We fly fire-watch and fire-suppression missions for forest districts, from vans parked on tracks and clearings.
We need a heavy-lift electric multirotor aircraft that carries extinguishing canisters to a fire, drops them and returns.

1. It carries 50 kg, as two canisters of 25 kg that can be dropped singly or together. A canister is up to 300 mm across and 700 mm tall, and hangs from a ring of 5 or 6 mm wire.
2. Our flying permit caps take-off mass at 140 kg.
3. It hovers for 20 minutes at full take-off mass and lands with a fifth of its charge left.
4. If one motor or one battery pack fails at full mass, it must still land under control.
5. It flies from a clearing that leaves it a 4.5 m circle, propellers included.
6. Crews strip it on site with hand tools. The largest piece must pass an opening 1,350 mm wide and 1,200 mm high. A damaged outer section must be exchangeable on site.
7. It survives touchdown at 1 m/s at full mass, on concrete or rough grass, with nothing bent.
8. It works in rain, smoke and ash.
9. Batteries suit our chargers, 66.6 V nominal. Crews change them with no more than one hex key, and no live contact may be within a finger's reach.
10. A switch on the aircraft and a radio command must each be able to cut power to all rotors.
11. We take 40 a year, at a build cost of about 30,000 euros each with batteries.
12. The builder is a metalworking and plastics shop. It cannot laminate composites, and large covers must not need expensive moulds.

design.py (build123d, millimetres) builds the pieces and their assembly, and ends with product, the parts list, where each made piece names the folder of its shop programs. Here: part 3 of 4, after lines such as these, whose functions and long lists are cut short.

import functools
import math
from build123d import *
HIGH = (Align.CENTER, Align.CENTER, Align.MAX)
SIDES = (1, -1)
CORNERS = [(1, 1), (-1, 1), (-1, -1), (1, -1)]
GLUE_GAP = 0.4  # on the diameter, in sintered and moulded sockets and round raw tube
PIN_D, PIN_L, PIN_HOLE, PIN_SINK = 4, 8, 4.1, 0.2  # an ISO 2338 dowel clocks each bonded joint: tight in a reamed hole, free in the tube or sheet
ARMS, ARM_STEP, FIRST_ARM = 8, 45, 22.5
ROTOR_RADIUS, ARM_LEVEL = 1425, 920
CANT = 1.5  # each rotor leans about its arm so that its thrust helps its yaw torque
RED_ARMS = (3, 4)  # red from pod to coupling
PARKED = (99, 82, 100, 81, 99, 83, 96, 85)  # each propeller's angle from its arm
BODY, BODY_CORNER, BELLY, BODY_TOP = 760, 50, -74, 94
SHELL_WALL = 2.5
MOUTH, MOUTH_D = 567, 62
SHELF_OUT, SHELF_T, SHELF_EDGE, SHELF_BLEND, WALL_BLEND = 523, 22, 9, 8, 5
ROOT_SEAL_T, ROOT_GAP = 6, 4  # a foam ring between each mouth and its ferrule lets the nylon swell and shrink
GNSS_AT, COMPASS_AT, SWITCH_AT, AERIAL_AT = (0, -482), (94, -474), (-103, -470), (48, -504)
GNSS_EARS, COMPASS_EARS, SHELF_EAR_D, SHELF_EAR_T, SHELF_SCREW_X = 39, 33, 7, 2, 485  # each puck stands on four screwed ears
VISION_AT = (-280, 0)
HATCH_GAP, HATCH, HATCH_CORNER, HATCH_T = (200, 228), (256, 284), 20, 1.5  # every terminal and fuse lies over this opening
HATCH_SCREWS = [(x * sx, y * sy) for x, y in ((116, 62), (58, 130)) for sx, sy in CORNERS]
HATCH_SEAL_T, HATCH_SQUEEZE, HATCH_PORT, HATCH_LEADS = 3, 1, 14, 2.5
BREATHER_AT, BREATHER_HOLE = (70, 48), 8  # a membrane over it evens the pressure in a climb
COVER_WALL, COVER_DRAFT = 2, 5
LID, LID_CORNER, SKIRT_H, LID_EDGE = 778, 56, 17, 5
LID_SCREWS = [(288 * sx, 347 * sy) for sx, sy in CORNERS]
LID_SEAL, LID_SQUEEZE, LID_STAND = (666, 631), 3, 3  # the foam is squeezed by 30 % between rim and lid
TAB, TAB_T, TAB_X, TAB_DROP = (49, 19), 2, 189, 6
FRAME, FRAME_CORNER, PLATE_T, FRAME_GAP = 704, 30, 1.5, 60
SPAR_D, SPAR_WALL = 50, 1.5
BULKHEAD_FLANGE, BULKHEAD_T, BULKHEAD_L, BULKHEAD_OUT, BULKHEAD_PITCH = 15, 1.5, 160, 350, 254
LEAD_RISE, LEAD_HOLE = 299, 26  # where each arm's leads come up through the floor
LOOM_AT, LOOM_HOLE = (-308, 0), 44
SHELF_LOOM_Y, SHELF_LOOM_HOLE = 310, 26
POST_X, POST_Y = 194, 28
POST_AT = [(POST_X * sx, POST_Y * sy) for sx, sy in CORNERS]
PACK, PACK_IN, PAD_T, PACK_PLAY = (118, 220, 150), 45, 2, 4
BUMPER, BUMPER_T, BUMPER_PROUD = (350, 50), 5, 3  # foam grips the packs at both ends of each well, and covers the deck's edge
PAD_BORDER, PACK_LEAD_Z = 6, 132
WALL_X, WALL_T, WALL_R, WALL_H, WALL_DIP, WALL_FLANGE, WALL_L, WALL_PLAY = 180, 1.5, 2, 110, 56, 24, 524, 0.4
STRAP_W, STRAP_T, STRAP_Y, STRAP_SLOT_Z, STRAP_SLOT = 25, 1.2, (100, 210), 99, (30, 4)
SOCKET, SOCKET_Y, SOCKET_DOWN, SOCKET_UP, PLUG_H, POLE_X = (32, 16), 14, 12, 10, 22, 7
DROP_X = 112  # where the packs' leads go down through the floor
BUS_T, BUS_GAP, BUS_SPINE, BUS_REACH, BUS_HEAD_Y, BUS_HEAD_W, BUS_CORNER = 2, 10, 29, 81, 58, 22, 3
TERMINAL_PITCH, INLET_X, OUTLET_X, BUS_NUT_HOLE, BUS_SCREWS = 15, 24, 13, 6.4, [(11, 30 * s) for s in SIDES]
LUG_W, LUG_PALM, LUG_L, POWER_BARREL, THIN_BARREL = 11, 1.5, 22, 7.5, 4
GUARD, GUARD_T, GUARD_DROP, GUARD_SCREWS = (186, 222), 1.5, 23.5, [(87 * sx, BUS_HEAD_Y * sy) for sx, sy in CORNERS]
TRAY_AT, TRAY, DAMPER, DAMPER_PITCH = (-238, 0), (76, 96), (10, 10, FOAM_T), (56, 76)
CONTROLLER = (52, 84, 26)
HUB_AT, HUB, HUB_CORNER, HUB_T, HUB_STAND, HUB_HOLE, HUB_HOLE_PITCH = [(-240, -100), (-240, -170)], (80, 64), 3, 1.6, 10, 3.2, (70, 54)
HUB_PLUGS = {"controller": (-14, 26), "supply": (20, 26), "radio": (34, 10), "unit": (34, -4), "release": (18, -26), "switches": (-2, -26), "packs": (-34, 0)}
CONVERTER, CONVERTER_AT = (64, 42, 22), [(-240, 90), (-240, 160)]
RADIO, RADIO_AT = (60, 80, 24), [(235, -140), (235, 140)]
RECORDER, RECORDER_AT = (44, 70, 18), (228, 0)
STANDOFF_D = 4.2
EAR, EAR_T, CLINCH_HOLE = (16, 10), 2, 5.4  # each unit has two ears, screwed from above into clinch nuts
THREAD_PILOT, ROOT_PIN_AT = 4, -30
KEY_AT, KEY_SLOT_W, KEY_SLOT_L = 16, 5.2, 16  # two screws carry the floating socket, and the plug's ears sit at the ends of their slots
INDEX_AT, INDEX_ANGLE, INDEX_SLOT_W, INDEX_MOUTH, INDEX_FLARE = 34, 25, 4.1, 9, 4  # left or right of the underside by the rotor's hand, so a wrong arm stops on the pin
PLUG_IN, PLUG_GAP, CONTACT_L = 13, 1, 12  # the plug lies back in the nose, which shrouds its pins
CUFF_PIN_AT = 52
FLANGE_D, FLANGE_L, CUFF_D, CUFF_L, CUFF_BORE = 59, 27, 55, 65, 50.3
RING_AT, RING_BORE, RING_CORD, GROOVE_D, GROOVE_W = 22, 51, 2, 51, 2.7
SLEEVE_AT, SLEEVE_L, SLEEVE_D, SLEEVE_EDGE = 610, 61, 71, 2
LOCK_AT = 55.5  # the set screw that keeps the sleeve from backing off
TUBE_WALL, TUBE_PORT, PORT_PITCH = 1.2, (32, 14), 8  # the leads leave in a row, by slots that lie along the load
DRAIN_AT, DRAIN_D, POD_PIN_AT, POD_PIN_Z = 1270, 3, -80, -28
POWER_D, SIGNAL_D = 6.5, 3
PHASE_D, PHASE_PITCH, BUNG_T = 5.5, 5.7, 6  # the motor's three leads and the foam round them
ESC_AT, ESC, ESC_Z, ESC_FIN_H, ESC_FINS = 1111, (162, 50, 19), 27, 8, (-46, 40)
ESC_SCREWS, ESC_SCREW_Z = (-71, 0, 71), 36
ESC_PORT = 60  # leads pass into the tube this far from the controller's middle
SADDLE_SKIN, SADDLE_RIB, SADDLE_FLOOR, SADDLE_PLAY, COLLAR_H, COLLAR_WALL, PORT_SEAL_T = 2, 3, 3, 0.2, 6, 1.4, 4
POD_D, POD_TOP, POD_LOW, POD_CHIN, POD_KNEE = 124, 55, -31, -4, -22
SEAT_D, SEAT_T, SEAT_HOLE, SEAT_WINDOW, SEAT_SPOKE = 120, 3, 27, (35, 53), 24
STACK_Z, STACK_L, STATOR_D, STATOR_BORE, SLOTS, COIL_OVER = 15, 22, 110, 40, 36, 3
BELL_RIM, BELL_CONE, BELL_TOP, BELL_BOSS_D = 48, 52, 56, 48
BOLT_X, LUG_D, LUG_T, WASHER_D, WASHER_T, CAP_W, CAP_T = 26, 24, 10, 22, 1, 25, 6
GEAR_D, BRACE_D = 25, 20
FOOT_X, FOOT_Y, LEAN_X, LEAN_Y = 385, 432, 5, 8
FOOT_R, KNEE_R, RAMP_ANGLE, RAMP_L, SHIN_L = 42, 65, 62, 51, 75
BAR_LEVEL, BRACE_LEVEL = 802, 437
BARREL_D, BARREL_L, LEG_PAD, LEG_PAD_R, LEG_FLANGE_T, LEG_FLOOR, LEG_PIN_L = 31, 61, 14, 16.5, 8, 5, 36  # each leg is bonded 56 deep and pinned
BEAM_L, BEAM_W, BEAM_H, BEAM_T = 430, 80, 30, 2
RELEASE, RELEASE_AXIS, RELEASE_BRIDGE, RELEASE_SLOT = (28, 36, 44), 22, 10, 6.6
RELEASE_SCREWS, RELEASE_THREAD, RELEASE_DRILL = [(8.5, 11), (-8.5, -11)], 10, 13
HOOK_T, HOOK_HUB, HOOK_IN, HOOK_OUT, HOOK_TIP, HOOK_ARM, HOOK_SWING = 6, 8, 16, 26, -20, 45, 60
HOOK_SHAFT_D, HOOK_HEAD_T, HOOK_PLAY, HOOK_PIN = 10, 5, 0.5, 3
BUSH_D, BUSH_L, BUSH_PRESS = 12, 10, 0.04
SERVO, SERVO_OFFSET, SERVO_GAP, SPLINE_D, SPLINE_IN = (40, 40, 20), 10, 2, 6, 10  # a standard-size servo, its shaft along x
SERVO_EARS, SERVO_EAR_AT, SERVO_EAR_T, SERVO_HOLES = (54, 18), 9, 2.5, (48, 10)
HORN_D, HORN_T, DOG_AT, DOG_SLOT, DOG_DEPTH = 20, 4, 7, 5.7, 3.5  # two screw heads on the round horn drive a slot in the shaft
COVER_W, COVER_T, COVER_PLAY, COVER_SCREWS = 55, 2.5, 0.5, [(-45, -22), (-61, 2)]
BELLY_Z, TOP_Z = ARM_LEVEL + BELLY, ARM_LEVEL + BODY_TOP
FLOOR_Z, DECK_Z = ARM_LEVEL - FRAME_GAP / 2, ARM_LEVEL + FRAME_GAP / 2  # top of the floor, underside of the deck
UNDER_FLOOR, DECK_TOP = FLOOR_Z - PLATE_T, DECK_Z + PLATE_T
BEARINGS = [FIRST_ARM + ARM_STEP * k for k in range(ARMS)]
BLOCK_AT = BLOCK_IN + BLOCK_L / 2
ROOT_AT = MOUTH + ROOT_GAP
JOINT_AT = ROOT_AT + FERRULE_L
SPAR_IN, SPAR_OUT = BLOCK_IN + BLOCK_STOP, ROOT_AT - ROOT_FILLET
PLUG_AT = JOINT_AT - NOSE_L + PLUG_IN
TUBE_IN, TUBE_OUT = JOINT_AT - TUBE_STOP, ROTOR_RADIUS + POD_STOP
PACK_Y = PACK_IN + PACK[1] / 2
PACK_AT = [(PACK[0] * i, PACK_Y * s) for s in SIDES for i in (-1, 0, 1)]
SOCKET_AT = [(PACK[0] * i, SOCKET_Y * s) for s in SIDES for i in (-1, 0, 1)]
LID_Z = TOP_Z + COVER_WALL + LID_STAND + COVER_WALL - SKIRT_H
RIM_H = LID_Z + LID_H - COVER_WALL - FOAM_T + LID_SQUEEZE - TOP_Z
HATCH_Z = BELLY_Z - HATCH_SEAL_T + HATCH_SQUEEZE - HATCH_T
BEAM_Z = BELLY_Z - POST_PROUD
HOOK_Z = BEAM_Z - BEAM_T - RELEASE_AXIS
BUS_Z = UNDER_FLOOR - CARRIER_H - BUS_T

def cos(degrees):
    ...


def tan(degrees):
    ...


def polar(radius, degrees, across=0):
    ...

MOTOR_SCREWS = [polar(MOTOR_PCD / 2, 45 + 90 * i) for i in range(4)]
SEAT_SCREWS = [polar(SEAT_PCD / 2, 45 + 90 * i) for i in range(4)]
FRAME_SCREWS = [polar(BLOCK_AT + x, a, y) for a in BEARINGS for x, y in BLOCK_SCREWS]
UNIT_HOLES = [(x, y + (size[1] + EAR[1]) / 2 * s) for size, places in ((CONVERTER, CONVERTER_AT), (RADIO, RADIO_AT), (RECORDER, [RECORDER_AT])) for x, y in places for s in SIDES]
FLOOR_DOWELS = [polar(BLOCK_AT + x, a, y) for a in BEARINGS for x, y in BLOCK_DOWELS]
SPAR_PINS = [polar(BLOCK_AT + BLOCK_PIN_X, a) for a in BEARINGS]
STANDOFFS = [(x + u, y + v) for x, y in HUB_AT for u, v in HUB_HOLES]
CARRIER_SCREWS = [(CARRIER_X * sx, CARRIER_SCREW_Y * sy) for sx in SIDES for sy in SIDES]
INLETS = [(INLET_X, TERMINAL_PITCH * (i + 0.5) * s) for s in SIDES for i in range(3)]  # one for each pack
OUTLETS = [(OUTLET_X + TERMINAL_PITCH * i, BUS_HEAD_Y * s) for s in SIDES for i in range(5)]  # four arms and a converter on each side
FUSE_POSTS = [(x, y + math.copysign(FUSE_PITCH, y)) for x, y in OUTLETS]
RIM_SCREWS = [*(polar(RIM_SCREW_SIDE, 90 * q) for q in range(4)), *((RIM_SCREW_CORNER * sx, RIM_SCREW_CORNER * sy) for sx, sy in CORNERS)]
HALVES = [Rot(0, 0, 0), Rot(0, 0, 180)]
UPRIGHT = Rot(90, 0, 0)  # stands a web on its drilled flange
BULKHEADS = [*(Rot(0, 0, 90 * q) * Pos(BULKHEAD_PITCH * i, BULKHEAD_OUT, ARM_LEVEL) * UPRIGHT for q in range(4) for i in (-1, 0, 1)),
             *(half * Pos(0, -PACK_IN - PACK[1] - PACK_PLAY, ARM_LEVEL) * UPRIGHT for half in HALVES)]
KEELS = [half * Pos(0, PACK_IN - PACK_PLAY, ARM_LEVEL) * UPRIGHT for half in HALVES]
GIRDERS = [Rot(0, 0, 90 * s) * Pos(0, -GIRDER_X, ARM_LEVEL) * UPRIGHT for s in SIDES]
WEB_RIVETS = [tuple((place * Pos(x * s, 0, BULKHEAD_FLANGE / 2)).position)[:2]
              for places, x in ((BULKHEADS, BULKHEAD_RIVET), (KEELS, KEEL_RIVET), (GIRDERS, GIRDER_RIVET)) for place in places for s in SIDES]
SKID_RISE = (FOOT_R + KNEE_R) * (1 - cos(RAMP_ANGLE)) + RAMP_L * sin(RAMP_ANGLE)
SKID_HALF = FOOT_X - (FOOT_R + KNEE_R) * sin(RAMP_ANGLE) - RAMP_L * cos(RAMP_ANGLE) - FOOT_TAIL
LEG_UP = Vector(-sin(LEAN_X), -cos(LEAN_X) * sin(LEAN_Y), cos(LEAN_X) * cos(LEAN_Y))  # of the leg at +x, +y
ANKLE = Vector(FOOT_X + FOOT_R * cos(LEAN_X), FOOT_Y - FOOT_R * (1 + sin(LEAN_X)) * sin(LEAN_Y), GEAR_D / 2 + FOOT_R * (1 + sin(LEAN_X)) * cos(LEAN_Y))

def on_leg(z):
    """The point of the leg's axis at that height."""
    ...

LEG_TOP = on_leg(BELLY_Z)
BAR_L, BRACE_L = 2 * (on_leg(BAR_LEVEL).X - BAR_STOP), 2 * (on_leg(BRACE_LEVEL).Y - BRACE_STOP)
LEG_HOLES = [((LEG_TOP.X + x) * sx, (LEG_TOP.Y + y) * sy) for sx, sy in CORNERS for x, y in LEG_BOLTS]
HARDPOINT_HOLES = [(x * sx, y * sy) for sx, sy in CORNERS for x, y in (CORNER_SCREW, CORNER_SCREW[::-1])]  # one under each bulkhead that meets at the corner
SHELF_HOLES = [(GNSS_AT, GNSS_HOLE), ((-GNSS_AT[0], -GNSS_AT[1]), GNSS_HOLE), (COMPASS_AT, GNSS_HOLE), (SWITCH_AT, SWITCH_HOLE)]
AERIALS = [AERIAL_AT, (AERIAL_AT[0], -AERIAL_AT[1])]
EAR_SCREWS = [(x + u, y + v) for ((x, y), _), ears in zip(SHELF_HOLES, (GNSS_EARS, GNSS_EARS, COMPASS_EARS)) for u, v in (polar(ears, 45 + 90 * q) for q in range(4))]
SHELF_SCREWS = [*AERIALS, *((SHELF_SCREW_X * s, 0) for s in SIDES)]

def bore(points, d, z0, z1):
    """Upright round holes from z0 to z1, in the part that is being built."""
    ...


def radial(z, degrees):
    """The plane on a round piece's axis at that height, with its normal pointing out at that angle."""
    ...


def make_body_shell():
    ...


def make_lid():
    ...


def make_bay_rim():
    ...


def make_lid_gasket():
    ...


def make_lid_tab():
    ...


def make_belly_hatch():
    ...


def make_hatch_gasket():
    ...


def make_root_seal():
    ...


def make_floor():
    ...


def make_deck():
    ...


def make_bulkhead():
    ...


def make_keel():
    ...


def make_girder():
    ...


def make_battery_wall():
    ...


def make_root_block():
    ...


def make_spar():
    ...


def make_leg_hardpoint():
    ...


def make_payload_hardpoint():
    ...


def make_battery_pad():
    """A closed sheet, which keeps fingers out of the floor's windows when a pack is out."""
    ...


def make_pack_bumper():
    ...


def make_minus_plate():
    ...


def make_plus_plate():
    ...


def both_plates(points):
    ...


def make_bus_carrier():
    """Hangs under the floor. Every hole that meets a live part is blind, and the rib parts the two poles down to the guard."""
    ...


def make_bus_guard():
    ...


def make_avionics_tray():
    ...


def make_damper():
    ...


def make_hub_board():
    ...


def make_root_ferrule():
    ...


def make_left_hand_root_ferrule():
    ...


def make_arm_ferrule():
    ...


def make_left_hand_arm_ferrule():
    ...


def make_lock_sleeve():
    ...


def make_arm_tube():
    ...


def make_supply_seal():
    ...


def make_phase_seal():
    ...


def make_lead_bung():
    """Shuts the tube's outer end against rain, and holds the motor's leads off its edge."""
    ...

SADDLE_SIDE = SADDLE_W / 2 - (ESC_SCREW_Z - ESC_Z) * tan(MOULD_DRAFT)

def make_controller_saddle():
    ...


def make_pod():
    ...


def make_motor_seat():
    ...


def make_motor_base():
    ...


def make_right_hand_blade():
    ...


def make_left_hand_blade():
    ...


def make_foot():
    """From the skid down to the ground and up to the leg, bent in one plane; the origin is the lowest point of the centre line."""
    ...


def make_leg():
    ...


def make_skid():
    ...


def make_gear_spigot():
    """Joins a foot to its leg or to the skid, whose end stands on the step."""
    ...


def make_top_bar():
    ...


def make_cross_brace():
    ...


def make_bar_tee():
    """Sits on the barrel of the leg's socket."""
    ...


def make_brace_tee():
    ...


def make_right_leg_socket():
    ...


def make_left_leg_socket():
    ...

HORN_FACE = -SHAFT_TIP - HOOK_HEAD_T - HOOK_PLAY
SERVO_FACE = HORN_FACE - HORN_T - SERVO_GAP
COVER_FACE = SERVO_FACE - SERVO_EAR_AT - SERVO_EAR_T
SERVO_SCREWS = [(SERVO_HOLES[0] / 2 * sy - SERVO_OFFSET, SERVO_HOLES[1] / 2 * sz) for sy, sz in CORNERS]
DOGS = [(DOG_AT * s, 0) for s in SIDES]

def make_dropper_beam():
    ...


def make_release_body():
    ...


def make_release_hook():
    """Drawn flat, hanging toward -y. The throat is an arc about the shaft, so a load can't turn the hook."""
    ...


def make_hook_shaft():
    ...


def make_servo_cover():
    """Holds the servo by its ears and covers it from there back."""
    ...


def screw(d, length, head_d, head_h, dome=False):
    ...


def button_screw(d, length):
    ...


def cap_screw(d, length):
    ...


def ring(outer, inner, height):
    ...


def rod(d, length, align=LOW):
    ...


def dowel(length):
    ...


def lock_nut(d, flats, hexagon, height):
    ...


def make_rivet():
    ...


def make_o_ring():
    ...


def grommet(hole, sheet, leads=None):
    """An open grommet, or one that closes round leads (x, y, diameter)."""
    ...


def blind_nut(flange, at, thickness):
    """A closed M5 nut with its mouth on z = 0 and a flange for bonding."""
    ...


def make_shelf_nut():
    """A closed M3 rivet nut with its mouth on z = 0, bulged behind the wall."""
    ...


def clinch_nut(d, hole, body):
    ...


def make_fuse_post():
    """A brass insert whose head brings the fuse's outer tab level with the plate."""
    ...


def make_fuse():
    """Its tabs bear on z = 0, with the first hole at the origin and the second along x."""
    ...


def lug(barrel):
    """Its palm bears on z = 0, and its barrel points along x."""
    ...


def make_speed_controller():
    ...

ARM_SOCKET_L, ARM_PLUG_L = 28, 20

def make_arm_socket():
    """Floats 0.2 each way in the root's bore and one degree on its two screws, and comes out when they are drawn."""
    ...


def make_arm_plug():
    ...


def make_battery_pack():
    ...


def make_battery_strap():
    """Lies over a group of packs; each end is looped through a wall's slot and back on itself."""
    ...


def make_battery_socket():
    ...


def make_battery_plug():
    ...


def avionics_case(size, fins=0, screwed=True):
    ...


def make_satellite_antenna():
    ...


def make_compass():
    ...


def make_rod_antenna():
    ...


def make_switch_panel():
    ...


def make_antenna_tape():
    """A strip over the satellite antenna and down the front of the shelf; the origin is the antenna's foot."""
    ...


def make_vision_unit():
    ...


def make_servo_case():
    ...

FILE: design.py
def make_servo_output():
    """The spline and the round horn on it; the horn's face is z = 0."""
    with BuildPart() as output:
        Cylinder(SPLINE_D / 2, HORN_T + SERVO_GAP + SPLINE_IN, align=HIGH)
        Cylinder(HORN_D / 2, HORN_T, align=HIGH)
        bore(DOGS, 3, -HORN_T, 0)
    return output.part


# ================================================================ Where things stand

ALONG = Rot(0, 90, 0)  # lays a piece's z along x
FLIP = Rot(180, 0, 0)
SPIN = [1 if k % 2 else -1 for k in range(ARMS)]  # 1: anticlockwise from above
ROOT = [Pos(0, 0, ARM_LEVEL) * Rot(0, 0, a) for a in BEARINGS]
ARM = [root * Rot(CANT * spin, 0, 0) for root, spin in zip(ROOT, SPIN)]
MOTOR = [arm * Pos(ROTOR_RADIUS, 0, POD_TOP) for arm in ARM]
ROTOR = [motor * Rot(0, 0, angle) for motor, angle in zip(MOTOR, PARKED)]
YOKE = [rotor * Pos(0, 0, BELL_TOP) for rotor in ROTOR]
GEAR_SIDE = [Rot(0, 0, a) * Pos(0, -FOOT_Y, GEAR_D / 2) * Rot(-LEAN_Y, 0, 0) for a in (180, 0)]  # far, near
HOOK = [Rot(0, 0, a) * Pos(POST_X, 0, HOOK_Z) for a in (0, 180)]
SHELF_Z = ARM_LEVEL + SHELF_T / 2
TRAY_Z = DECK_TOP + DAMPER[2]
HUB_Z = DECK_Z + HUB_STAND


def point(place, x=0, y=0, z=0):
    return [round(v, 3) for v in (place * Pos(x, y, z)).position]


def way(place, x=0, y=0, z=0):
    return [round(v, 6) for v in (place * Pos(x, y, z)).position - place.position]


def leg_axis(sx, sy):
    return Vector(LEG_UP.X * sx, LEG_UP.Y * sy, LEG_UP.Z)


def tee_place(sx, sy, z, toward):
    at, up = on_leg(z), leg_axis(sx, sy)
    return Plane((at.X * sx, at.Y * sy, z), x_dir=toward - up * toward.dot(up), z_dir=up).location


def leg_place(sx, sy, z=(ANKLE + LEG_UP * SHIN_L).Z):
    """The seam between a foot and its leg, or another height; z runs up the leg and y along its pin."""
    return tee_place(sx, sy, z, Vector(-sx, 0, 0))


def pin_place(z, degrees, radius):
    """A dowel in a round piece's wall, with its outer end at that radius."""
    return radial(z, degrees).offset(radius - PIN_L).location


def outlet(pole, side, i):
    """The lug of one outlet, counted toward +x: a converter's, then four arms'. On the plus plate it sits beyond its fuse."""
    x, y, z = (OUTLETS[i][0], FUSE_POSTS[i][1], BUS_Z - LUG_PALM) if pole > 0 else (-OUTLETS[4 - i][0], BUS_HEAD_Y, BUS_Z)
    return Pos(x, y * side, z) * Rot(0, 0, 90 * side)


def inlet(pole, side, i):
    """The lug of one pack, counted from the middle of the spine."""
    return Pos(INLET_X * pole, INLETS[i][1] * side, BUS_Z) * Rot(0, 0, 90 - 90 * pole)


FUSES = [Pos(x, y, BUS_Z) * Rot(0, 0, math.copysign(90, y)) for x, y in OUTLETS]
POWER_LUGS = [*(inlet(pole, side, i) for pole in SIDES for side in SIDES for i in range(3)), *(outlet(pole, side, i) for pole in SIDES for side in SIDES for i in range(1, 5))]
CONVERTER_LUGS = [outlet(pole, side, 0) for pole in SIDES for side in SIDES]


# ================================================================ Wiring

def lead(d, finish, *corners):
    """A cable through the corners of its way, each rounded to a little over three diameters."""
    corners = [Vector(*c) for c in corners]
    headings = [(b - a).normalized() for a, b in zip(corners, corners[1:])]
    through = [(corners[0], headings[0])]
    for corner, before, after in zip(corners[1:], headings, headings[1:]):
        reach = max(3.3 * d * tan(before.get_angle(after) / 2), 1)
        through += [(corner - before * reach, before), (corner + after * reach, after)]
    through.append((corners[-1], headings[-1]))
    through = [t for t, earlier in zip(through, [None, *through]) if earlier is None or (t[0] - earlier[0]).length > 0.5]
    return {"d": d, "finish": finish, "through": [["airframe", [round(v, 2) for v in p], [round(v, 4) for v in h]] for p, h in through]}

def wiring():
    red, black, grey = "red rubber", "black rubber", "grey rubber"
    power, signal, thin, pair = POWER_D, SIGNAL_D, 2.5, 5.2
    bilge, overhead, trunk = BELLY_Z + 11.5, DECK_TOP + 50, DECK_TOP + 12
    terminal, channel_z = DECK_TOP - SOCKET_DOWN, ARM_LEVEL - 3
    colour, cables = {1: red, -1: black}, []

    def hub(i, name, z=HUB_Z + HUB_T):
        return (HUB_AT[i][0] + HUB_PLUGS[name][0], HUB_AT[i][1] + HUB_PLUGS[name][1], z)

    def loom(slot):
        x, y = polar(15, 15 + 30 * slot) if slot < 12 else polar(7, 30 + 60 * slot)
        return LOOM_AT[0] + x, LOOM_AT[1] + y

    def port(index, z=TRAY_Z + PLATE_T + CONTROLLER[2]):
        return (TRAY_AT[0] + 16 * (index % 2), TRAY_AT[1] + 16 * (index // 2) - 32, z)

    def throttle(k):
        return (TRAY_AT[0] - 18, TRAY_AT[1] + 28 - 8 * k, TRAY_Z + PLATE_T + CONTROLLER[2])

    def barrel(place, d, beyond=0):
        return point(place, LUG_L + beyond, 0, -d / 2 - 0.1)

    def down_the_loom(start, slot, z=bilge):
        return [start, (*start[:2], overhead), (*loom(slot), overhead), (*loom(slot), z)]

    def round_the_bay(start, side, lane):
        """From a socket on top of a unit, out to the strip of deck beside the packs."""
        x, y = math.copysign(215 + 6 * lane, start[0]), side * (280 + 4 * lane)
        return [start, (*start[:2], overhead), (x, side * 240, overhead), (x, y, trunk)]

    def to_shelf(start, side, lane, end):
        x, run = 3.4 * (lane - 2), round_the_bay(start, side, lane)
        turn = (math.copysign(60, start[0]), run[-1][1], trunk)
        return [*run, turn, (x, side * SHELF_LOOM_Y, trunk + 4), (x, side * SHELF_LOOM_Y, ARM_LEVEL), (x, side * (BODY / 2 + 15), ARM_LEVEL), (*end[:2], ARM_LEVEL - 3), end]

    # Packs: power and data to each plug; under the deck, each pole along the channel and through a grommet to its own lug
    for (x, y), (_, pack_y) in zip(SOCKET_AT, PACK_AT):
        side, z = math.copysign(1, y), FLOOR_Z + PAD_T + PACK_LEAD_Z
        for pole in (1, -1, 0):
            px = x + pole * POLE_X
            cables.append(lead(power if pole else signal, colour.get(pole, grey), (px, PACK_IN * side, z), (px, y, z), (px, y, DECK_TOP + SOCKET_UP + PLUG_H)))
        for pole in SIDES:
            px, column = x + pole * POLE_X, round(x * pole / PACK[0])
            reach, across = {1: (11, 7), 0: (-12, 5), -1: (-1, 13)}[column]
            drop, place = ((DROP_X + reach) * pole, across * side), inlet(pole, side, column % 3)
            passing = [(0, (27 - 5 * pole) * side, channel_z)] if column < 0 else []
            run = [(px, y, channel_z), *passing, (*drop, channel_z)] if column < 1 else []
            cables.append(lead(power, colour[pole], (px, y, terminal), *run, (*drop, barrel(place, POWER_BARREL)[2]), barrel(place, POWER_BARREL, 14), barrel(place, POWER_BARREL)))
    for i, side in enumerate(SIDES):  # each group's data link and stop line, from socket to socket and on to its own hub board
        y, drop = (SOCKET_Y + 5) * side, (-DROP_X - 12, 12 * side)
        for x in (0, -PACK[0]):
            cables.append(lead(signal, grey, (x + 2, y, terminal), (x + 2, y, terminal - 11), (x + PACK[0] - 2, y, terminal - 11), (x + PACK[0] - 2, y, terminal)))
        cables.append(lead(signal, grey, *down_the_loom(hub(i, "packs"), (12, 17)[i], bilge + 8), (*drop, bilge + 8), (*drop, FLOOR_Z + 5), (-PACK[0] - 2, y, terminal)))

    # Arms: a fused pair from the plates and a signal lead from the flight controller, then on to the speed controller and the motor
    for k, (angle, root, arm) in enumerate(zip(BEARINGS, ROOT, ARM)):
        socket, plug = PLUG_AT - PLUG_GAP - ARM_SOCKET_L, PLUG_AT + ARM_PLUG_L
        side, i = (1, 4 - k) if k < ARMS // 2 else (-1, k - 3)
        for pole in (1, -1, 0):
            y, d, finish = pole * pair, power if pole else signal, colour.get(pole, grey)
            if pole:
                place = outlet(pole, side, i)
                x, _, z = end = barrel(place, POWER_BARREL)
                low = z if pole > 0 else z - 9
                start = [end, (x, (GUARD[1] / 2 + 3) * side, z), (x, (165 - 7 * abs(i - 2.5)) * side, low), (*polar(235, angle, y), low), (*polar(LEAD_RISE + 1, angle, y), low)]
            else:
                slot = (1, 2, 3, 4, 7, 8, 9, 10)[k]
                start = [*down_the_loom(throttle(k), slot), *([(-150, loom(slot)[1], bilge)] if cos(angle) > 0.5 else []), (*polar(LEAD_RISE + 1, angle), bilge)]
            cables.append(lead(d, finish, *start, point(root, LEAD_RISE + 1, y, 1), point(root, socket, y, 1)))
            x, z = ESC_AT - ESC_PORT + pole * PORT_PITCH, -6 * (1 + pole)
            cables.append(lead(d, finish, point(arm, plug, y), point(arm, x - 200, y), point(arm, x - 80, 0, z), point(arm, x, 0, z), point(arm, x, 0, ESC_Z)))
            x, y, z, rise = ESC_AT + ESC_PORT + pole * PORT_PITCH, pole * PHASE_PITCH, -6 * (1 - pole), ROTOR_RADIUS - 44
            cables.append(lead(PHASE_D, black, point(arm, x, 0, ESC_Z), point(arm, x, 0, z), point(arm, x + 40, 0, z), point(arm, x + 120, y), point(arm, rise, y),
                               point(arm, rise, y, POD_TOP + STACK_Z - COIL_OVER)))

    # Two channels, each with a converter, a hub board, a feed to the flight controller, a release and a pole of each switch
    for i, (side, (x, y), hook) in enumerate(zip(SIDES, CONVERTER_AT, HOOK)):
        top, high = DECK_TOP + CONVERTER[2], UNDER_FLOOR - 6.5
        for pole in SIDES:
            end, turn = barrel(outlet(pole, side, 0), THIN_BARREL), (GUARD[1] / 2 + 12 + 2 * pole) * side
            run = down_the_loom((x - 27, y + 6 * pole, top), 13 + 2 * i + (pole < 0), high)
            cables.append(lead(thin, colour[pole], *run, (-200, turn, high), (end[0] - 25, turn, high), (end[0], turn, end[2]), end))
        cables.append(lead(signal, red, (x + 27, y, top), (x + 27, y, overhead + 6), hub(i, "supply", overhead + 6), hub(i, "supply")))
        cables.append(lead(4, grey, port(i), port(i, overhead + 4), hub(i, "controller", overhead + 4), hub(i, "controller")))
        slot, down = (0, 11)[i], HATCH_LEADS * side
        cables.append(lead(signal, black, *down_the_loom(hub(i, "release"), slot), (-60, loom(slot)[1], bilge), (down, 0, bilge), (down, 0, HOOK_Z), point(hook, SERVO_FACE - SERVO[0])))
        cables.append(lead(signal, black, *to_shelf(hub(i, "switches"), -1, i, (SWITCH_AT[0] + 2 * side, SWITCH_AT[1], SHELF_Z - 3))))
    for start, slot, y in ((hub(0, "unit"), 6, -2), (port(2), 5, 2)):
        cables.append(lead(thin, black, *down_the_loom(start, slot, bilge + 8), (VISION_AT[0], y, bilge + 8), (VISION_AT[0], y, BELLY_Z + 3)))
    for i, (supply, (x, y), size) in enumerate(((hub(1, "radio"), RADIO_AT[0], RADIO), (hub(0, "radio"), RADIO_AT[1], RADIO), (hub(1, "unit"), RECORDER_AT, RECORDER))):
        side, top = -1 if y <= 0 else 1, DECK_TOP + size[2]
        for j, start in enumerate((supply, port(3 + i))):
            end = (x + 10 * SIDES[j], y + side * (size[1] / 2 - 4), top)
            cables.append(lead(signal, (red, grey)[j], *round_the_bay(start, side, j), *round_the_bay(end, side, j)[::-1]))
        if size is RADIO:
            approach, stud = [(AERIALS[i][0], AERIALS[i][1] - side * short, SHELF_Z - SHELF_T + 5) for short in (25, 5.8)]  # a right-angle plug
            cables.append(lead(thin, black, *to_shelf((x, y + side * (size[1] / 2 - 4), top), side, 4, stud)[:-2], approach, stud))
    for lane, start, (at, _) in zip((2, 2, 3), (port(6), port(7), port(8)), SHELF_HOLES):
        cables.append(lead(thin, black, *to_shelf(start, math.copysign(1, at[1]), lane, (*at, SHELF_Z - 3))))
    return cables


# ================================================================ Joins and order of assembly

UP, DOWN = [0, 0, 1], [0, 0, -1]


def copies(name, count, group=0):
    """The names of one group of that many copies."""
    return [f"{name}-{count * group + i + 1}" for i in range(count)]


def painted(name, k):
    """The copy of an arm's tube or pod, which is red on the two nose arms."""
    if k in RED_ARMS:
        return f"Red {name.lower()}-{RED_ARMS.index(k) + 1}"
    return f"{name}-{k + 1 - sum(k > r for r in RED_ARMS)}"


def handed(name, k):
    """The copy of an arm's ferrule, which is keyed for its rotor's hand."""
    return f"{name if SPIN[k] > 0 else 'Left-hand ' + name.lower()}-{k // 2 + 1}"


def blades(k):
    return copies("Right-hand blade" if SPIN[k] > 0 else "Left-hand blade", 2, k // 2)


def put(names, heading=None, travel=30):
    names = [names] if isinstance(names, str) else list(names)
    return {"put": names, "from": list(heading), "travel": travel} if heading else {"put": names}


def rotor_copies(k):
    singles = ("Rotor bell", "Rotor can", "Magnet ring", "Rotor shaft", "Inner spacer", "Thrust retainer", "Retainer screw", "Propeller yoke", "Yoke cap")
    pairs = ("Bearing inner ring", "Blade bolt", "Blade bush", "Blade spring", "Blade nut", "Blade nut washer")
    return [*(f"{name}-{k + 1}" for name in singles), *(c for name in pairs for c in copies(name, 2, k)), *copies("Yoke screw", 4, k), *copies("Blade washer", 4, k)]


def arm_joins(k):
    n, arm_tube, pod, root, ferrule, saddle = k + 1, painted("Arm tube", k), painted("Pod", k), handed("Root ferrule", k), handed("Arm ferrule", k), f"Controller saddle-{k + 1}"
    bonded = [(f"Spar-{n}", f"Root block-{n}"), (root, f"Spar-{n}"), (f"Root seal-{n}", root), (f"Arm plug-{n}", ferrule), (arm_tube, ferrule), (pod, arm_tube), (f"Pod pin-{n}", pod),
              (f"Lead bung-{n}", arm_tube), (saddle, arm_tube), (f"Supply seal-{n}", saddle), (f"Phase seal-{n}", saddle), (f"Motor seat-{n}", pod), (f"Stator-{n}", f"Motor base-{n}"),
              (copies("Bearing outer ring", 2, k)[1], f"Motor base-{n}"), (f"Rotor can-{n}", f"Rotor bell-{n}"), (f"Magnet ring-{n}", f"Rotor can-{n}")]
    pressed = [(f"Rotor shaft-{n}", f"Rotor bell-{n}"), *((r, f"Rotor shaft-{n}") for r in copies("Bearing inner ring", 2, k)), (f"Index pin-{n}", root), (f"Ferrule pin-{n}", root),
               *((c, ferrule) for c in copies("Cuff pin", 2, k)), *((c, f"Root block-{n}") for c in (*copies("Block dowel", 2, k), f"Spar pin-{n}"))]
    return [[*pair, "glue"] for pair in bonded] + [[*pair, "press"] for pair in pressed]


WEBS = [*copies("Bulkhead", 14), *copies("Keel", 2), *copies("Girder", 2)]
LEG_SOCKETS = ["Right leg socket-1", "Left leg socket-1", "Right leg socket-2", "Left leg socket-2"]
PLATES, TERMINALS, SHELF_NUTS = ["Plus plate-1", "Minus plate-1"], len(INLETS + OUTLETS), len(EAR_SCREWS + SHELF_SCREWS)


def body_joins():
    bonded = [("Bay rim-1", "Body shell-1"), ("Lid gasket-1", "Bay rim-1"), ("Hatch gasket-1", "Belly hatch-1"), ("Breather-1", "Belly hatch-1"), ("Flight controller-1", "Avionics tray-1"), ("Antenna tape-1", "Satellite antenna-1")]
    bonded += [(c, "Lid-1") for c in copies("Lid tab", 2)] + [(c, "Bay rim-1") for c in copies("Lid nut", 4)]
    bonded += [(c, "Body shell-1") for c in (*copies("Hatch nut", len(HATCH_SCREWS)), *copies("Rod antenna", 2), "Switch panel-1", "Vision unit-1")]
    bonded += [(c, "Body shell-1") for c in (*copies("Leg hardpoint", 4), *copies("Payload hardpoint", 4))]
    bonded += [(c, sheet) for c in (*WEBS, *copies("Root block", ARMS)) for sheet in ("Floor-1", "Deck-1")]
    bonded += [(c, "Floor-1") for c in (*copies("Battery wall", 2), *copies("Battery pad", 2), "Bus carrier-1")] + [(c, "Deck-1") for c in copies("Battery socket", 6)]
    bonded += [(c, sheet) for c in copies("Damper", 4) for sheet in ("Deck-1", "Avionics tray-1")]
    bonded += zip(copies("Pack bumper", 4), ("Keel-1", "Bulkhead-14", "Keel-2", "Bulkhead-13"))
    for i, (sx, sy) in enumerate(CORNERS):
        n, side, end = i + 1, 1 + (sy < 0), 1 + (sx < 0)
        bonded += [(f"Leg-{n}", other) for other in (LEG_SOCKETS[i], f"Brace tee-{n}", f"Gear spigot-{n}")] + [(f"Foot-{n}", f"Gear spigot-{m}") for m in (n, n + 4)]
        bonded += [(f"Gear spigot-{n + 4}", f"Skid-{side}"), (f"Bar tee-{n}", LEG_SOCKETS[i]), (f"Bar tee-{n}", f"Top bar-{side}"), (f"Brace tee-{n}", f"Cross brace-{end}")]
    pressed = [(c, "Deck-1") for c in (*copies("Board standoff", len(STANDOFFS)), *copies("Unit nut", 10))] + list(zip(copies("Leg pin", 4), LEG_SOCKETS))
    pressed += [(c, plate) for i, plate in enumerate(PLATES) for c in copies("Bus nut", TERMINALS, i)] + [(c, "Bus carrier-1") for c in copies("Fuse post", len(FUSE_POSTS))]
    pressed += zip(copies("Battery plug", 6), copies("Battery socket", 6))  # sprung contacts hold each plug, and it pulls out by hand
    for n in (1, 2):
        pressed += [(c, f"Release body-{n}") for c in copies("Hook bush", 2, n - 1)]
        pressed += [(f"Hook pin-{n}", f"Release hook-{n}"), (f"Hook pin-{n}", f"Hook shaft-{n}")]
    return [[*pair, "glue"] for pair in bonded] + [[*pair, "press"] for pair in pressed] + [[c, "Body shell-1", "stake"] for c in copies("Shelf nut", SHELF_NUTS)]


def gear_steps():
    steps = []
    for i, (sx, sy) in enumerate(CORNERS):
        n, up = i + 1, list(leg_axis(sx, sy))
        steps.append({"group": f"socket {n}", "steps": [put(LEG_SOCKETS[i]), put(f"Bar tee-{n}", list(-leg_axis(sx, sy)), 40)]})
        steps.append({"group": f"leg {n}", "steps": [put(f"Foot-{n}"), put(f"Gear spigot-{n}", up, 45), put(f"Gear spigot-{n + 4}", (-sx, 0, 0), 45), put(f"Leg-{n}", up, 45),
                                                     put(f"Brace tee-{n}", up, 460), put(f"@socket {n}", up, 70), put(f"Leg pin-{n}", way(leg_place(sx, sy), y=1), 45)]})
    for side, (right, left) in enumerate(((1, 2), (4, 3)), 1):
        steps.append({"group": f"gear side {side}", "steps": [put(f"@leg {right}"), put([f"Skid-{side}", f"Top bar-{side}"], (-1, 0, 0), 50), put(f"@leg {left}", (-1, 0, 0), 50)]})
    return steps + [put("@gear side 1"), put(copies("Cross brace", 2), (0, -1, 0), 40), put("@gear side 2", (0, -1, 0), 40)]


def frame_steps():
    blocks = range(ARMS)
    groups = [{"group": f"plate {i + 1}", "steps": [put(plate), put(copies("Bus nut", TERMINALS, i), UP)]} for i, plate in enumerate(PLATES)]
    groups += [{"group": f"block {k + 1}", "steps": [put(f"Root block-{k + 1}"), put(copies("Block dowel", 2, k), DOWN)]} for k in blocks]
    bus = [put("Bus carrier-1"), put(copies("Fuse post", len(FUSE_POSTS)), DOWN), put("@plate 1", DOWN), put("@plate 2", DOWN), put(copies("Plate screw", 4), DOWN)]
    deck = [put("Deck-1"), put([*copies("Board standoff", len(STANDOFFS)), *copies("Unit nut", 10)], DOWN), put(["Loom grommet-2", *copies("Shelf grommet", 2)], UP), put(copies("Battery socket", 6), UP),
            put([*copies("Converter", 2), *copies("Radio", 2), "Recorder-1"], UP), put(copies("Unit screw", 10), UP), put(copies("Damper", 4), UP), put("Avionics tray-1", UP),
            put("Flight controller-1", UP), put(copies("Hub board", 2), UP), put(copies("Board screw", len(STANDOFFS)), UP)]
    frame = [put("Floor-1"), put(WEBS, UP, 70), put(copies("Web rivet", len(WEB_RIVETS)), DOWN), put(["Loom grommet-1", "Loom grommet-3", "Loom grommet-4", *copies("Lead grommet", ARMS)], DOWN),
             *(put(f"@block {k + 1}", UP, 70) for k in blocks), put([c for k in blocks for c in copies("Floor screw", 4, k)], DOWN),
             put("@bus", DOWN), put(copies("Carrier screw", 4), UP, 70), put(copies("Battery wall", 2), UP, 70), put([*copies("Leg hardpoint", 4), *copies("Payload hardpoint", 4)], DOWN),
             put(copies("Hardpoint screw", 8), UP, 80), put(copies("Post screw", 4), UP), put(copies("Battery pad", 2), UP, 70),
             put("@deck", UP, 80), put([c for k in blocks for c in copies("Deck screw", 4, k)], UP), put(copies("Pack bumper", 4), UP, 60)]
    return [*groups, {"group": "bus", "steps": bus}, {"group": "deck", "steps": deck}, {"group": "frame", "steps": frame}]


def terminal_steps():
    """Once the roots have brought their leads in, everything is bolted up through the open hatch."""
    lugs = [*copies("Power lug", len(POWER_LUGS)), *copies("Converter lug", len(CONVERTER_LUGS))]
    return [put([*copies("Arm fuse", ARMS), *copies("Converter fuse", 2)], DOWN, 45), put(lugs, DOWN, 45), put(copies("Terminal screw", len(lugs) + len(FUSES)), DOWN, 45),
            put("Bus guard-1", DOWN), put(copies("Guard screw", 4), DOWN)]


def dropper_steps():
    steps = []
    for i, hook in enumerate(HOOK):
        n, out, back = i + 1, way(hook, 1), way(hook, -1)
        bushes = copies("Hook bush", 2, i)
        steps.append({"group": f"servo {n}", "steps": [put(f"Servo cover-{n}"), put([f"Servo case-{n}", f"Servo output-{n}"], out, 50), put([*copies("Servo screw", 4, i), *copies("Horn screw", 2, i)], out)]})
        steps.append({"group": f"release {n}", "steps": [put(f"Release body-{n}"), put(bushes[0], out), put(bushes[1], back), put(f"Release hook-{n}", DOWN, 60), put(f"Hook shaft-{n}", back, 40),
                                                         put(f"Hook pin-{n}", way(hook, 0, -1), 35), put(f"@servo {n}", back)]})
    dropper = [put("Dropper beam-1"), put("Beam grommet-1", UP), put("@release 1", DOWN, 40), put("@release 2", DOWN, 40), put([*copies("Release screw", 4), *copies("Cover screw", 4)], UP)]
    hatch = [put("Belly hatch-1"), put(["Hatch gasket-1", "Hatch grommet-1", "Breather-1"], UP)]
    return steps + [{"group": "dropper", "steps": dropper}, {"group": "hatch", "steps": hatch}, put("@hatch", DOWN), put(copies("Hatch screw", len(HATCH_SCREWS)), DOWN),
                    put("@dropper", DOWN), put(copies("Dropper screw", 4), DOWN)]


def root_steps(k):
    n, arm, keys = k + 1, ARM[k], copies("Key screw", 2, k)
    out, back = way(arm, 1), way(arm, -1)
    root = [put(handed("Root ferrule", k)), put(f"Index pin-{n}", way(arm * ALONG, *polar(1, INDEX_ANGLE * SPIN[k]))), put(f"Root seal-{n}", back, 65), put(f"Spar-{n}", back, 60),
            put(f"Ferrule pin-{n}", way(ROOT[k], y=1)), put(f"Arm socket-{n}", out, 80), put(keys[0], way(arm, y=1)), put(keys[1], way(arm, y=-1))]
    return [{"group": f"root {n}", "steps": root}, put(f"@root {n}", out, 270), put(f"Spar pin-{n}", UP)]


def arm_steps(k):
    n, arm = k + 1, ARM[k]
    out, back, up, down, left, right = way(arm, 1), way(arm, -1), way(arm, z=1), way(arm, z=-1), way(arm, y=1), way(arm, y=-1)
    inner, outer, pins, side_screws, washers = copies("Bearing inner ring", 2, k), copies("Bearing outer ring", 2, k), copies("Cuff pin", 2, k), copies("Controller screw", 6, k), copies("Blade washer", 4, k)
    rotor = [put(f"Rotor bell-{n}"), put(f"Rotor shaft-{n}", up, 70), put(f"Rotor can-{n}", down), put(f"Magnet ring-{n}", down, 35)]
    motor = [put(f"Motor base-{n}"), put([inner[1], outer[1]], down, 50), put([f"Outer spacer-{n}", f"Inner spacer-{n}"], down, 40), put(f"Bearing spring-{n}", down), put([inner[0], outer[0]], down),
             put(f"Stator-{n}", up, 40), put(f"@rotor {n}", up, 50), put(f"Thrust retainer-{n}", down), put(f"Retainer screw-{n}", down)]
    limb = [put(handed("Arm ferrule", k)), put(f"O-ring-{n}", back, 35), put(f"Arm plug-{n}", back, 45), put(painted("Arm tube", k), out, 100), put(pins[0], left), put(pins[1], right),
            put(f"Lock sleeve-{n}", out, 780), put(f"Lead bung-{n}", out), put(painted("Pod", k), out, 90), put(f"Pod pin-{n}", down),
            put([f"Motor seat-{n}", f"Controller saddle-{n}"], up), put(copies("Seat screw", 4, k), up), put([f"Supply seal-{n}", f"Phase seal-{n}"], up),
            put(f"Speed controller-{n}", up), put(side_screws[:3], left), put(side_screws[3:], right),
            put(f"@motor {n}", up), put(copies("Motor screw", 4, k), down, 100)]
    propeller = [put(f"Propeller yoke-{n}"), put(copies("Blade bolt", 2, k), down, 45), put(copies("Blade bush", 2, k), up, 35), put(washers[:2], up, 35), put(blades(k), up, 35), put(washers[2:], up),
                 put(copies("Blade spring", 2, k), up), put(f"Yoke cap-{n}", up), put(copies("Blade nut washer", 2, k), up), put(copies("Blade nut", 2, k), up)]
    return [{"group": f"rotor {n}", "steps": rotor}, {"group": f"motor {n}", "steps": motor}, {"group": f"arm {n}", "steps": limb}, {"group": f"propeller {n}", "steps": propeller},
            put(f"@arm {n}", out, 80), put(f"Lock screw-{n}", down), put(f"@propeller {n}", up), put(copies("Yoke screw", 4, k), up, 45)]


def assembly_order():
    rim = [put("Bay rim-1"), put(copies("Lid nut", 4), DOWN), put("Lid gasket-1", UP)]
    lid = [put("Lid-1"), put(copies("Lid tab", 2), (0, -1, 0))]
    return [*gear_steps(), put("Body shell-1", UP), put(copies("Hatch nut", len(HATCH_SCREWS)), UP, 180), *frame_steps(), put("@frame", UP, 190), put(copies("Leg screw", 16), DOWN),
            put(copies("Shelf nut", SHELF_NUTS), UP), put([*copies("Satellite antenna", 2), "Compass-1", "Switch panel-1"], UP), put(copies("Shelf screw", SHELF_NUTS), UP), put("Antenna tape-1", UP, 45),
            put([*copies("Rod antenna", 2), "Vision unit-1"], DOWN), *(step for k in range(ARMS) for step in root_steps(k)), *terminal_steps(), *dropper_steps(),
            *(step for k in range(ARMS) for step in arm_steps(k)),
            {"group": "rim", "steps": rim}, put("@rim", UP, 60), put(copies("Rim screw", len(RIM_SCREWS)), UP), put(copies("Rim nut", len(RIM_SCREWS)), DOWN, 15),
            *(put(c, UP, 175) for c in copies("Battery pack", 6)), {"put": copies("Battery strap", 4), "in_place": "threaded"},
            put(copies("Battery plug", 6), UP, 110), {"group": "lid", "steps": lid}, put("@lid", UP, 70), put(copies("Lid washer", 4), UP), put(copies("Lid screw", 4), UP)]


def thread(d, pitch, start, end, male=False):
    return {"male": male, "d": d, "pitch": pitch, "from": list(start), "to": list(end)}


def made(name, material, finish, **more):
    return {name: {"folder": name.lower().replace(" ", "_").replace("-", "_"), "material": material, "finish": finish, **more}}


def bought(name, sold_as, finish=None, material=None, grams=None, **more):
    given = {"finish": finish, "material": material, "grams": grams}
    return {name: {"bought": sold_as, **{key: value for key, value in given.items() if value}, **more}}


if __name__ == "__main__":
    every = range(ARMS)
    plain = [k for k in every if k not in RED_ARMS]
    arm_tube, pod, right_blade, left_blade = make_arm_tube(), make_pod(), make_right_hand_blade(), make_left_hand_blade()
    m4x6, m5x10, m6x12, tapping = button_screw(4, 6), button_screw(5, 10), button_screw(6, 12), screw(3.5, 9.5, 6.6, 2.9, dome=True)
    pin, right_hand, left_hand = dowel(PIN_L), ARM[1::2], ARM[::2]
    lead_grommet, foot_places = grommet(LEAD_HOLE, PLATE_T), [GEAR_SIDE[sy < 0] * Rot(0, 0, 180 * (sx == sy)) for sx, sy in CORNERS]

    def each(piece, places):
        return [place * piece for place in places]

    def spots(points, z, turn=Rot(0, 0, 0)):
        return [Pos(x, y, z) * turn for x, y in points]

    def on_arms(*offsets, frames=ARM):
        return [frame * offset for frame in frames for offset in offsets]

    def leg_tops(corners, z):
        return [Pos(LEG_TOP.X * sx, LEG_TOP.Y * sy, z) * Rot(0, 0, 90 - 90 * sx) for sx, sy in corners]

    def on_pivots(*heights):
        return on_arms(*[pivot * Pos(0, 0, z) for z in heights for pivot in pivots], frames=YOKE)

    pivots = [half * Pos(BOLT_X, 0) for half in HALVES]
    well_ends = [Pos(0, PACK_IN - PACK_PLAY + BUMPER_T), Pos(0, PACK_IN + PACK[1] + PACK_PLAY)]
    skirt = Pos(0, -LID / 2, LID_Z) * Rot(90 - COVER_DRAFT, 0, 0)
    assembly = Compound(children=[
        Pos(0, 0, ARM_LEVEL) * make_body_shell(),  # Body shell-1
        Pos(0, 0, TOP_Z) * make_bay_rim(),  # Bay rim-1
        Pos(0, 0, TOP_Z + RIM_H - LID_SQUEEZE / 2) * make_lid_gasket(),  # Lid gasket-1
        Pos(0, 0, LID_Z) * make_lid(),  # Lid-1
        *each(make_lid_tab(), [skirt * Pos(TAB_X * s, TAB[1] / 2 - TAB_DROP, GLUE_GAP / 2) for s in SIDES]),  # Lid tab
        *each(button_screw(4, 12), spots(RIM_SCREWS, TOP_Z + COVER_WALL)),  # Rim screw
        *each(lock_nut(4, 7, 3.2, 5), spots(RIM_SCREWS, TOP_Z - SHELL_WALL, FLIP)),  # Rim nut
        *each(blind_nut(16, LID_STAND + COVER_WALL, 1.5), spots(LID_SCREWS, TOP_Z + COVER_WALL + LID_STAND, FLIP)),  # Lid nut
        *each(ring(18, 5.3, 1.5), spots(LID_SCREWS, LID_Z + SKIRT_H)),  # Lid washer
        *each(m5x10, spots(LID_SCREWS, LID_Z + SKIRT_H + 1.5)),  # Lid screw
        Pos(0, 0, HATCH_Z) * make_belly_hatch(),  # Belly hatch-1
        Pos(0, 0, HATCH_Z + HATCH_T) * make_hatch_gasket(),  # Hatch gasket-1
        Pos(0, 0, HATCH_Z) * grommet(HATCH_PORT, HATCH_T, [(HATCH_LEADS * s, 0, 3) for s in SIDES]),  # Hatch grommet-1
        Pos(*BREATHER_AT, HATCH_Z + HATCH_T) * rod(19, 0.4),  # Breather-1
        *each(blind_nut(23, HATCH_SEAL_T - HATCH_SQUEEZE + SHELL_WALL, 1), spots(HATCH_SCREWS, HATCH_Z + HATCH_T)),  # Hatch nut
        *each(button_screw(5, 8), spots(HATCH_SCREWS, HATCH_Z, FLIP)),  # Hatch screw
        Pos(0, 0, UNDER_FLOOR) * make_floor(),  # Floor-1
        Pos(0, 0, DECK_Z) * make_deck(),  # Deck-1
        *each(make_bulkhead(), BULKHEADS),  # Bulkhead
        *each(make_keel(), KEELS),  # Keel
        *each(make_girder(), GIRDERS),  # Girder
        *each(make_rivet(), spots(WEB_RIVETS, FLOOR_Z + BULKHEAD_T)),  # Web rivet
        *each(make_battery_wall(), [half * Pos(WALL_X, 0, FLOOR_Z) for half in HALVES]),  # Battery wall
        *each(make_root_block(), on_arms(Pos(BLOCK_AT, 0), frames=ROOT)),  # Root block
        *each(pin, spots(FLOOR_DOWELS, UNDER_FLOOR)),  # Block dowel
        *each(m5x10, spots(FRAME_SCREWS, UNDER_FLOOR, FLIP)),  # Floor screw
        *each(m5x10, spots(FRAME_SCREWS, DECK_TOP)),  # Deck screw
        *each(make_leg_hardpoint(), leg_tops(CORNERS, BELLY_Z + SHELL_WALL)),  # Leg hardpoint
        *each(m6x12, spots(HARDPOINT_HOLES, FLOOR_Z + BULKHEAD_T)),  # Hardpoint screw
        *each(make_payload_hardpoint(), spots(POST_AT, BEAM_Z)),  # Payload hardpoint
        *each(m6x12, spots(POST_AT, FLOOR_Z + WALL_T)),  # Post screw
        *each(lead_grommet, spots([polar(LEAD_RISE - 1, a) for a in BEARINGS], UNDER_FLOOR)),  # Lead grommet
        *each(lead_grommet, spots([(0, SHELF_LOOM_Y * s) for s in SIDES], DECK_Z)),  # Shelf grommet
        *each(grommet(LOOM_HOLE, PLATE_T), [*(Pos(*LOOM_AT, z) for z in (UNDER_FLOOR, DECK_Z)), *(Pos(DROP_X * s, 0, UNDER_FLOOR) for s in SIDES)]),  # Loom grommet
        Pos(0, 0, BUS_Z) * HALVES[1] * make_minus_plate(),  # Minus plate-1
        Pos(0, 0, BUS_Z) * make_plus_plate(),  # Plus plate-1
        Pos(0, 0, UNDER_FLOOR) * make_bus_carrier(),  # Bus carrier-1
        *each(tapping, spots(CARRIER_SCREWS, FLOOR_Z)),  # Carrier screw
        *each(tapping, spots(both_plates(BUS_SCREWS), BUS_Z, FLIP)),  # Plate screw
        *each(clinch_nut(5, BUS_NUT_HOLE, 8.7), spots(both_plates(INLETS + OUTLETS), BUS_Z + BUS_T)),  # Bus nut
        *each(make_fuse_post(), spots(FUSE_POSTS, BUS_Z)),  # Fuse post
        *each(make_fuse(), FUSES[1:5] + FUSES[6:]),  # Arm fuse
        *each(make_fuse(), FUSES[::5]),  # Converter fuse
        *each(lug(POWER_BARREL), POWER_LUGS),  # Power lug
        *each(lug(THIN_BARREL), CONVERTER_LUGS),  # Converter lug
        *each(m5x10, [place * Pos(0, 0, -LUG_PALM) * FLIP for place in POWER_LUGS + CONVERTER_LUGS + FUSES]),  # Terminal screw
        Pos(0, 0, UNDER_FLOOR - GUARD_DROP - GUARD_T) * make_bus_guard(),  # Bus guard-1
        *each(tapping, spots(GUARD_SCREWS, UNDER_FLOOR - GUARD_DROP - GUARD_T, FLIP)),  # Guard screw
        *each(make_pack_bumper(), [half * end * Pos(0, 0, DECK_TOP + BUMPER_PROUD - BUMPER[1] / 2) * UPRIGHT for half in HALVES for end in well_ends]),  # Pack bumper
        *each(make_battery_pad(), [Pos(0, PACK_Y * s, FLOOR_Z) for s in SIDES]),  # Battery pad
        *each(make_battery_pack(), [Pos(x, y, FLOOR_Z + PAD_T) * HALVES[y < 0] for x, y in PACK_AT]),  # Battery pack
        *each(make_battery_strap(), [Pos(0, y * s, FLOOR_Z) for s in SIDES for y in STRAP_Y]),  # Battery strap
        *each(make_battery_socket(), spots(SOCKET_AT, DECK_TOP)),  # Battery socket
        *each(make_battery_plug(), spots(SOCKET_AT, DECK_TOP + SOCKET_UP)),  # Battery plug
        *each(make_damper(), [Pos(TRAY_AT[0] + DAMPER_PITCH[0] / 2 * sx, TRAY_AT[1] + DAMPER_PITCH[1] / 2 * sy, DECK_TOP) for sx, sy in CORNERS]),  # Damper
        Pos(*TRAY_AT, TRAY_Z) * make_avionics_tray(),  # Avionics tray-1
        Pos(*TRAY_AT, TRAY_Z + PLATE_T) * avionics_case(CONTROLLER, screwed=False),  # Flight controller-1
        *each(make_hub_board(), spots(HUB_AT, HUB_Z)),  # Hub board
        *each(ring(STANDOFF_D, 3, HUB_STAND), spots(STANDOFFS, DECK_Z)),  # Board standoff
        *each(button_screw(3, 8), spots(STANDOFFS, HUB_Z + HUB_T)),  # Board screw
        *each(avionics_case(CONVERTER, 6), spots(CONVERTER_AT, DECK_TOP)),  # Converter
        *each(avionics_case(RADIO, 7), spots(RADIO_AT, DECK_TOP)),  # Radio
        Pos(*RECORDER_AT, DECK_TOP) * avionics_case(RECORDER),  # Recorder-1
        *each(clinch_nut(4, CLINCH_HOLE, 7.9), spots(UNIT_HOLES, DECK_Z, FLIP)),  # Unit nut
        *each(m4x6, spots(UNIT_HOLES, DECK_TOP + EAR_T)),  # Unit screw
        *each(make_satellite_antenna(), spots([at for at, _ in SHELF_HOLES[:2]], SHELF_Z)),  # Satellite antenna
        Pos(*GNSS_AT, SHELF_Z) * make_antenna_tape(),  # Antenna tape-1
        Pos(*COMPASS_AT, SHELF_Z) * make_compass(),  # Compass-1
        *each(make_shelf_nut(), spots(EAR_SCREWS + SHELF_SCREWS, SHELF_Z)),  # Shelf nut

        *each(button_screw(3, 8), spots(EAR_SCREWS, SHELF_Z + SHELF_EAR_T) + spots(SHELF_SCREWS, SHELF_Z)),  # Shelf screw
        Pos(*SWITCH_AT, SHELF_Z) * make_switch_panel(),  # Switch panel-1
        *each(make_rod_antenna(), spots(AERIALS, SHELF_Z - SHELF_T)),  # Rod antenna
        Pos(*VISION_AT, BELLY_Z) * make_vision_unit(),  # Vision unit-1
        *each(make_foot(), [place * Pos(FOOT_X, 0) for place in foot_places]),  # Foot
        *each(make_leg(), [leg_place(*corner) for corner in CORNERS]),  # Leg
        *each(make_skid(), [side * Pos(-SKID_HALF, 0, SKID_RISE) * ALONG for side in GEAR_SIDE]),  # Skid
        *each(make_gear_spigot(), [leg_place(*corner) for corner in CORNERS] + [place * Pos(SKID_HALF, 0, SKID_RISE) * Rot(0, -90, 0) for place in foot_places]),  # Gear spigot
        *each(make_top_bar(), [Pos(-BAR_L / 2, on_leg(BAR_LEVEL).Y * s, BAR_LEVEL) * ALONG for s in SIDES]),  # Top bar
        *each(make_cross_brace(), [Pos(on_leg(BRACE_LEVEL).X * s, BRACE_L / 2, BRACE_LEVEL) * Rot(90, 0, 0) for s in SIDES]),  # Cross brace
        *each(make_bar_tee(), [leg_place(*corner, BAR_LEVEL) for corner in CORNERS]),  # Bar tee
        *each(dowel(LEG_PIN_L), [leg_place(*corner, BAR_LEVEL) * radial(0, 90).offset(-LEG_PIN_L / 2).location for corner in CORNERS]),  # Leg pin
        *each(make_brace_tee(), [tee_place(sx, sy, BRACE_LEVEL, Vector(0, -sy, 0)) for sx, sy in CORNERS]),  # Brace tee
        *each(make_right_leg_socket(), leg_tops(CORNERS[::2], BELLY_Z)),  # Right leg socket
        *each(make_left_leg_socket(), leg_tops(CORNERS[1::2], BELLY_Z)),  # Left leg socket
        *each(cap_screw(6, 20), spots(LEG_HOLES, BELLY_Z - LEG_FLANGE_T, FLIP)),  # Leg screw
        Pos(0, 0, BEAM_Z) * FLIP * make_dropper_beam(),  # Dropper beam-1
        Pos(0, 0, BEAM_Z - BEAM_T) * grommet(HATCH_PORT, BEAM_T),  # Beam grommet-1
        *each(m6x12, spots(POST_AT, BEAM_Z - BEAM_T, FLIP)),  # Dropper screw
        *each(make_release_body(), HOOK),  # Release body
        *each(m5x10, on_arms(*spots(RELEASE_SCREWS, RELEASE_AXIS + BEAM_T), frames=HOOK)),  # Release screw
        *each(ring(BUSH_D + BUSH_PRESS, HOOK_SHAFT_D + 0.02, BUSH_L), on_arms(*[half * Pos(RELEASE[0] / 2 - BUSH_L, 0) * ALONG for half in HALVES], frames=HOOK)),  # Hook bush
        *each(make_release_hook(), on_arms(Plane.YZ.offset(-HOOK_T / 2).location, frames=HOOK)),  # Release hook
        *each(make_hook_shaft(), on_arms(ALONG, frames=HOOK)),  # Hook shaft
        *each(ring(HOOK_PIN + 0.04, 1.8, 16), on_arms(Pos(0, 8) * Rot(90, 0, 0), frames=HOOK)),  # Hook pin
        *each(make_servo_cover(), HOOK),  # Servo cover
        *each(tapping, on_arms(*spots(COVER_SCREWS, RELEASE_AXIS + BEAM_T), frames=HOOK)),  # Cover screw
        *each(make_servo_case(), HOOK),  # Servo case
        *each(screw(2.9, 9.5, 5.5, 2.4, dome=True), on_arms(*[Pos(COVER_FACE + SERVO_EAR_T, y, z) * ALONG for y, z in SERVO_SCREWS], frames=HOOK)),  # Servo screw
        *each(make_servo_output(), on_arms(Pos(HORN_FACE, 0) * ALONG, frames=HOOK)),  # Servo output
        *each(cap_screw(3, 4), on_arms(*[Pos(HORN_FACE, 0) * ALONG * Pos(dog) for dog in DOGS], frames=HOOK)),  # Horn screw
        *each(make_spar(), on_arms(Pos(SPAR_IN, 0) * ALONG, frames=ROOT)),  # Spar
        *each(pin, spots(SPAR_PINS, DECK_Z - PIN_L)),  # Spar pin
        *each(make_root_seal(), on_arms(Pos(MOUTH - (ROOT_SEAL_T - ROOT_GAP) / 2, 0) * ALONG, frames=ROOT)),  # Root seal
        *each(make_root_ferrule(), on_arms(Pos(ROOT_AT, 0) * ALONG, frames=right_hand)),  # Root ferrule
        *each(make_left_hand_root_ferrule(), on_arms(Pos(ROOT_AT, 0) * ALONG, frames=left_hand)),  # Left-hand root ferrule
        *each(pin, on_arms(Pos(ROOT_AT, 0) * ALONG * pin_place(ROOT_PIN_AT, 90, SPAR_D / 2), frames=ROOT)),  # Ferrule pin
        *each(pin, [arm * Pos(ROOT_AT, 0) * ALONG * pin_place(INDEX_AT, INDEX_ANGLE * spin, MOUTH_D / 2) for arm, spin in zip(ARM, SPIN)]),  # Index pin
        *each(button_screw(4, 16), on_arms(*[Pos(ROOT_AT + KEY_AT, MOUTH_D / 2 * s) * Rot(-90 * s, 0, 0) for s in SIDES])),  # Key screw
        *each(make_arm_socket(), on_arms(Pos(PLUG_AT - PLUG_GAP, 0) * ALONG)),  # Arm socket
        *each(make_arm_plug(), on_arms(Pos(PLUG_AT, 0) * ALONG)),  # Arm plug
        *each(make_arm_ferrule(), on_arms(Pos(JOINT_AT, 0) * ALONG, frames=right_hand)),  # Arm ferrule
        *each(make_left_hand_arm_ferrule(), on_arms(Pos(JOINT_AT, 0) * ALONG, frames=left_hand)),  # Left-hand arm ferrule
        *each(pin, on_arms(*[Pos(JOINT_AT, 0) * ALONG * pin_place(CUFF_PIN_AT, 90 * s, CUFF_D / 2 - PIN_SINK) for s in SIDES])),  # Cuff pin
        *each(make_o_ring(), on_arms(Pos(JOINT_AT - RING_AT, 0) * ALONG)),  # O-ring
        *each(make_lock_sleeve(), on_arms(Pos(SLEEVE_AT, 0) * ALONG)),  # Lock sleeve
        *each(rod(4, 8, HIGH), on_arms(Pos(SLEEVE_AT + LOCK_AT, 0, -CUFF_D / 2 - 8) * FLIP)),  # Lock screw
        *each(arm_tube, [ARM[k] * Pos(TUBE_IN, 0) * ALONG for k in plain]),  # Arm tube
        *each(arm_tube, [ARM[k] * Pos(TUBE_IN, 0) * ALONG for k in RED_ARMS]),  # Red arm tube
        *each(make_lead_bung(), on_arms(Pos(TUBE_OUT - BUNG_T, 0) * ALONG)),  # Lead bung
        *each(pod, [ARM[k] * Pos(ROTOR_RADIUS, 0) for k in plain]),  # Pod
        *each(pod, [ARM[k] * Pos(ROTOR_RADIUS, 0) for k in RED_ARMS]),  # Red pod
        *each(pin, on_arms(Pos(ROTOR_RADIUS + POD_PIN_AT, 0, POD_PIN_Z))),  # Pod pin
        *each(make_controller_saddle(), on_arms(Pos(ESC_AT, 0))),  # Controller saddle
        *each(make_supply_seal(), on_arms(Pos(ESC_AT - ESC_PORT, 0, ESC_Z - COLLAR_H))),  # Supply seal
        *each(make_phase_seal(), on_arms(Pos(ESC_AT + ESC_PORT, 0, ESC_Z - COLLAR_H))),  # Phase seal
        *each(make_speed_controller(), on_arms(Pos(ESC_AT, 0))),  # Speed controller
        *each(button_screw(3, 8), on_arms(*[Pos(ESC_AT + x, SADDLE_SIDE * s, ESC_SCREW_Z) * Rot(-90 * s, 0, 0) for s in SIDES for x in ESC_SCREWS])),  # Controller screw
        *each(make_motor_seat(), on_arms(Pos(0, 0, -SEAT_T), frames=MOTOR)),  # Motor seat
        *each(screw(4.2, 13, 8, 3.4, dome=True), on_arms(*spots(SEAT_SCREWS, 0), frames=MOTOR)),  # Seat screw
        *each(cap_screw(5, 12), on_arms(*spots(MOTOR_SCREWS, -SEAT_T, FLIP), frames=MOTOR)),  # Motor screw
        *each(make_motor_base(), MOTOR),  # Motor base
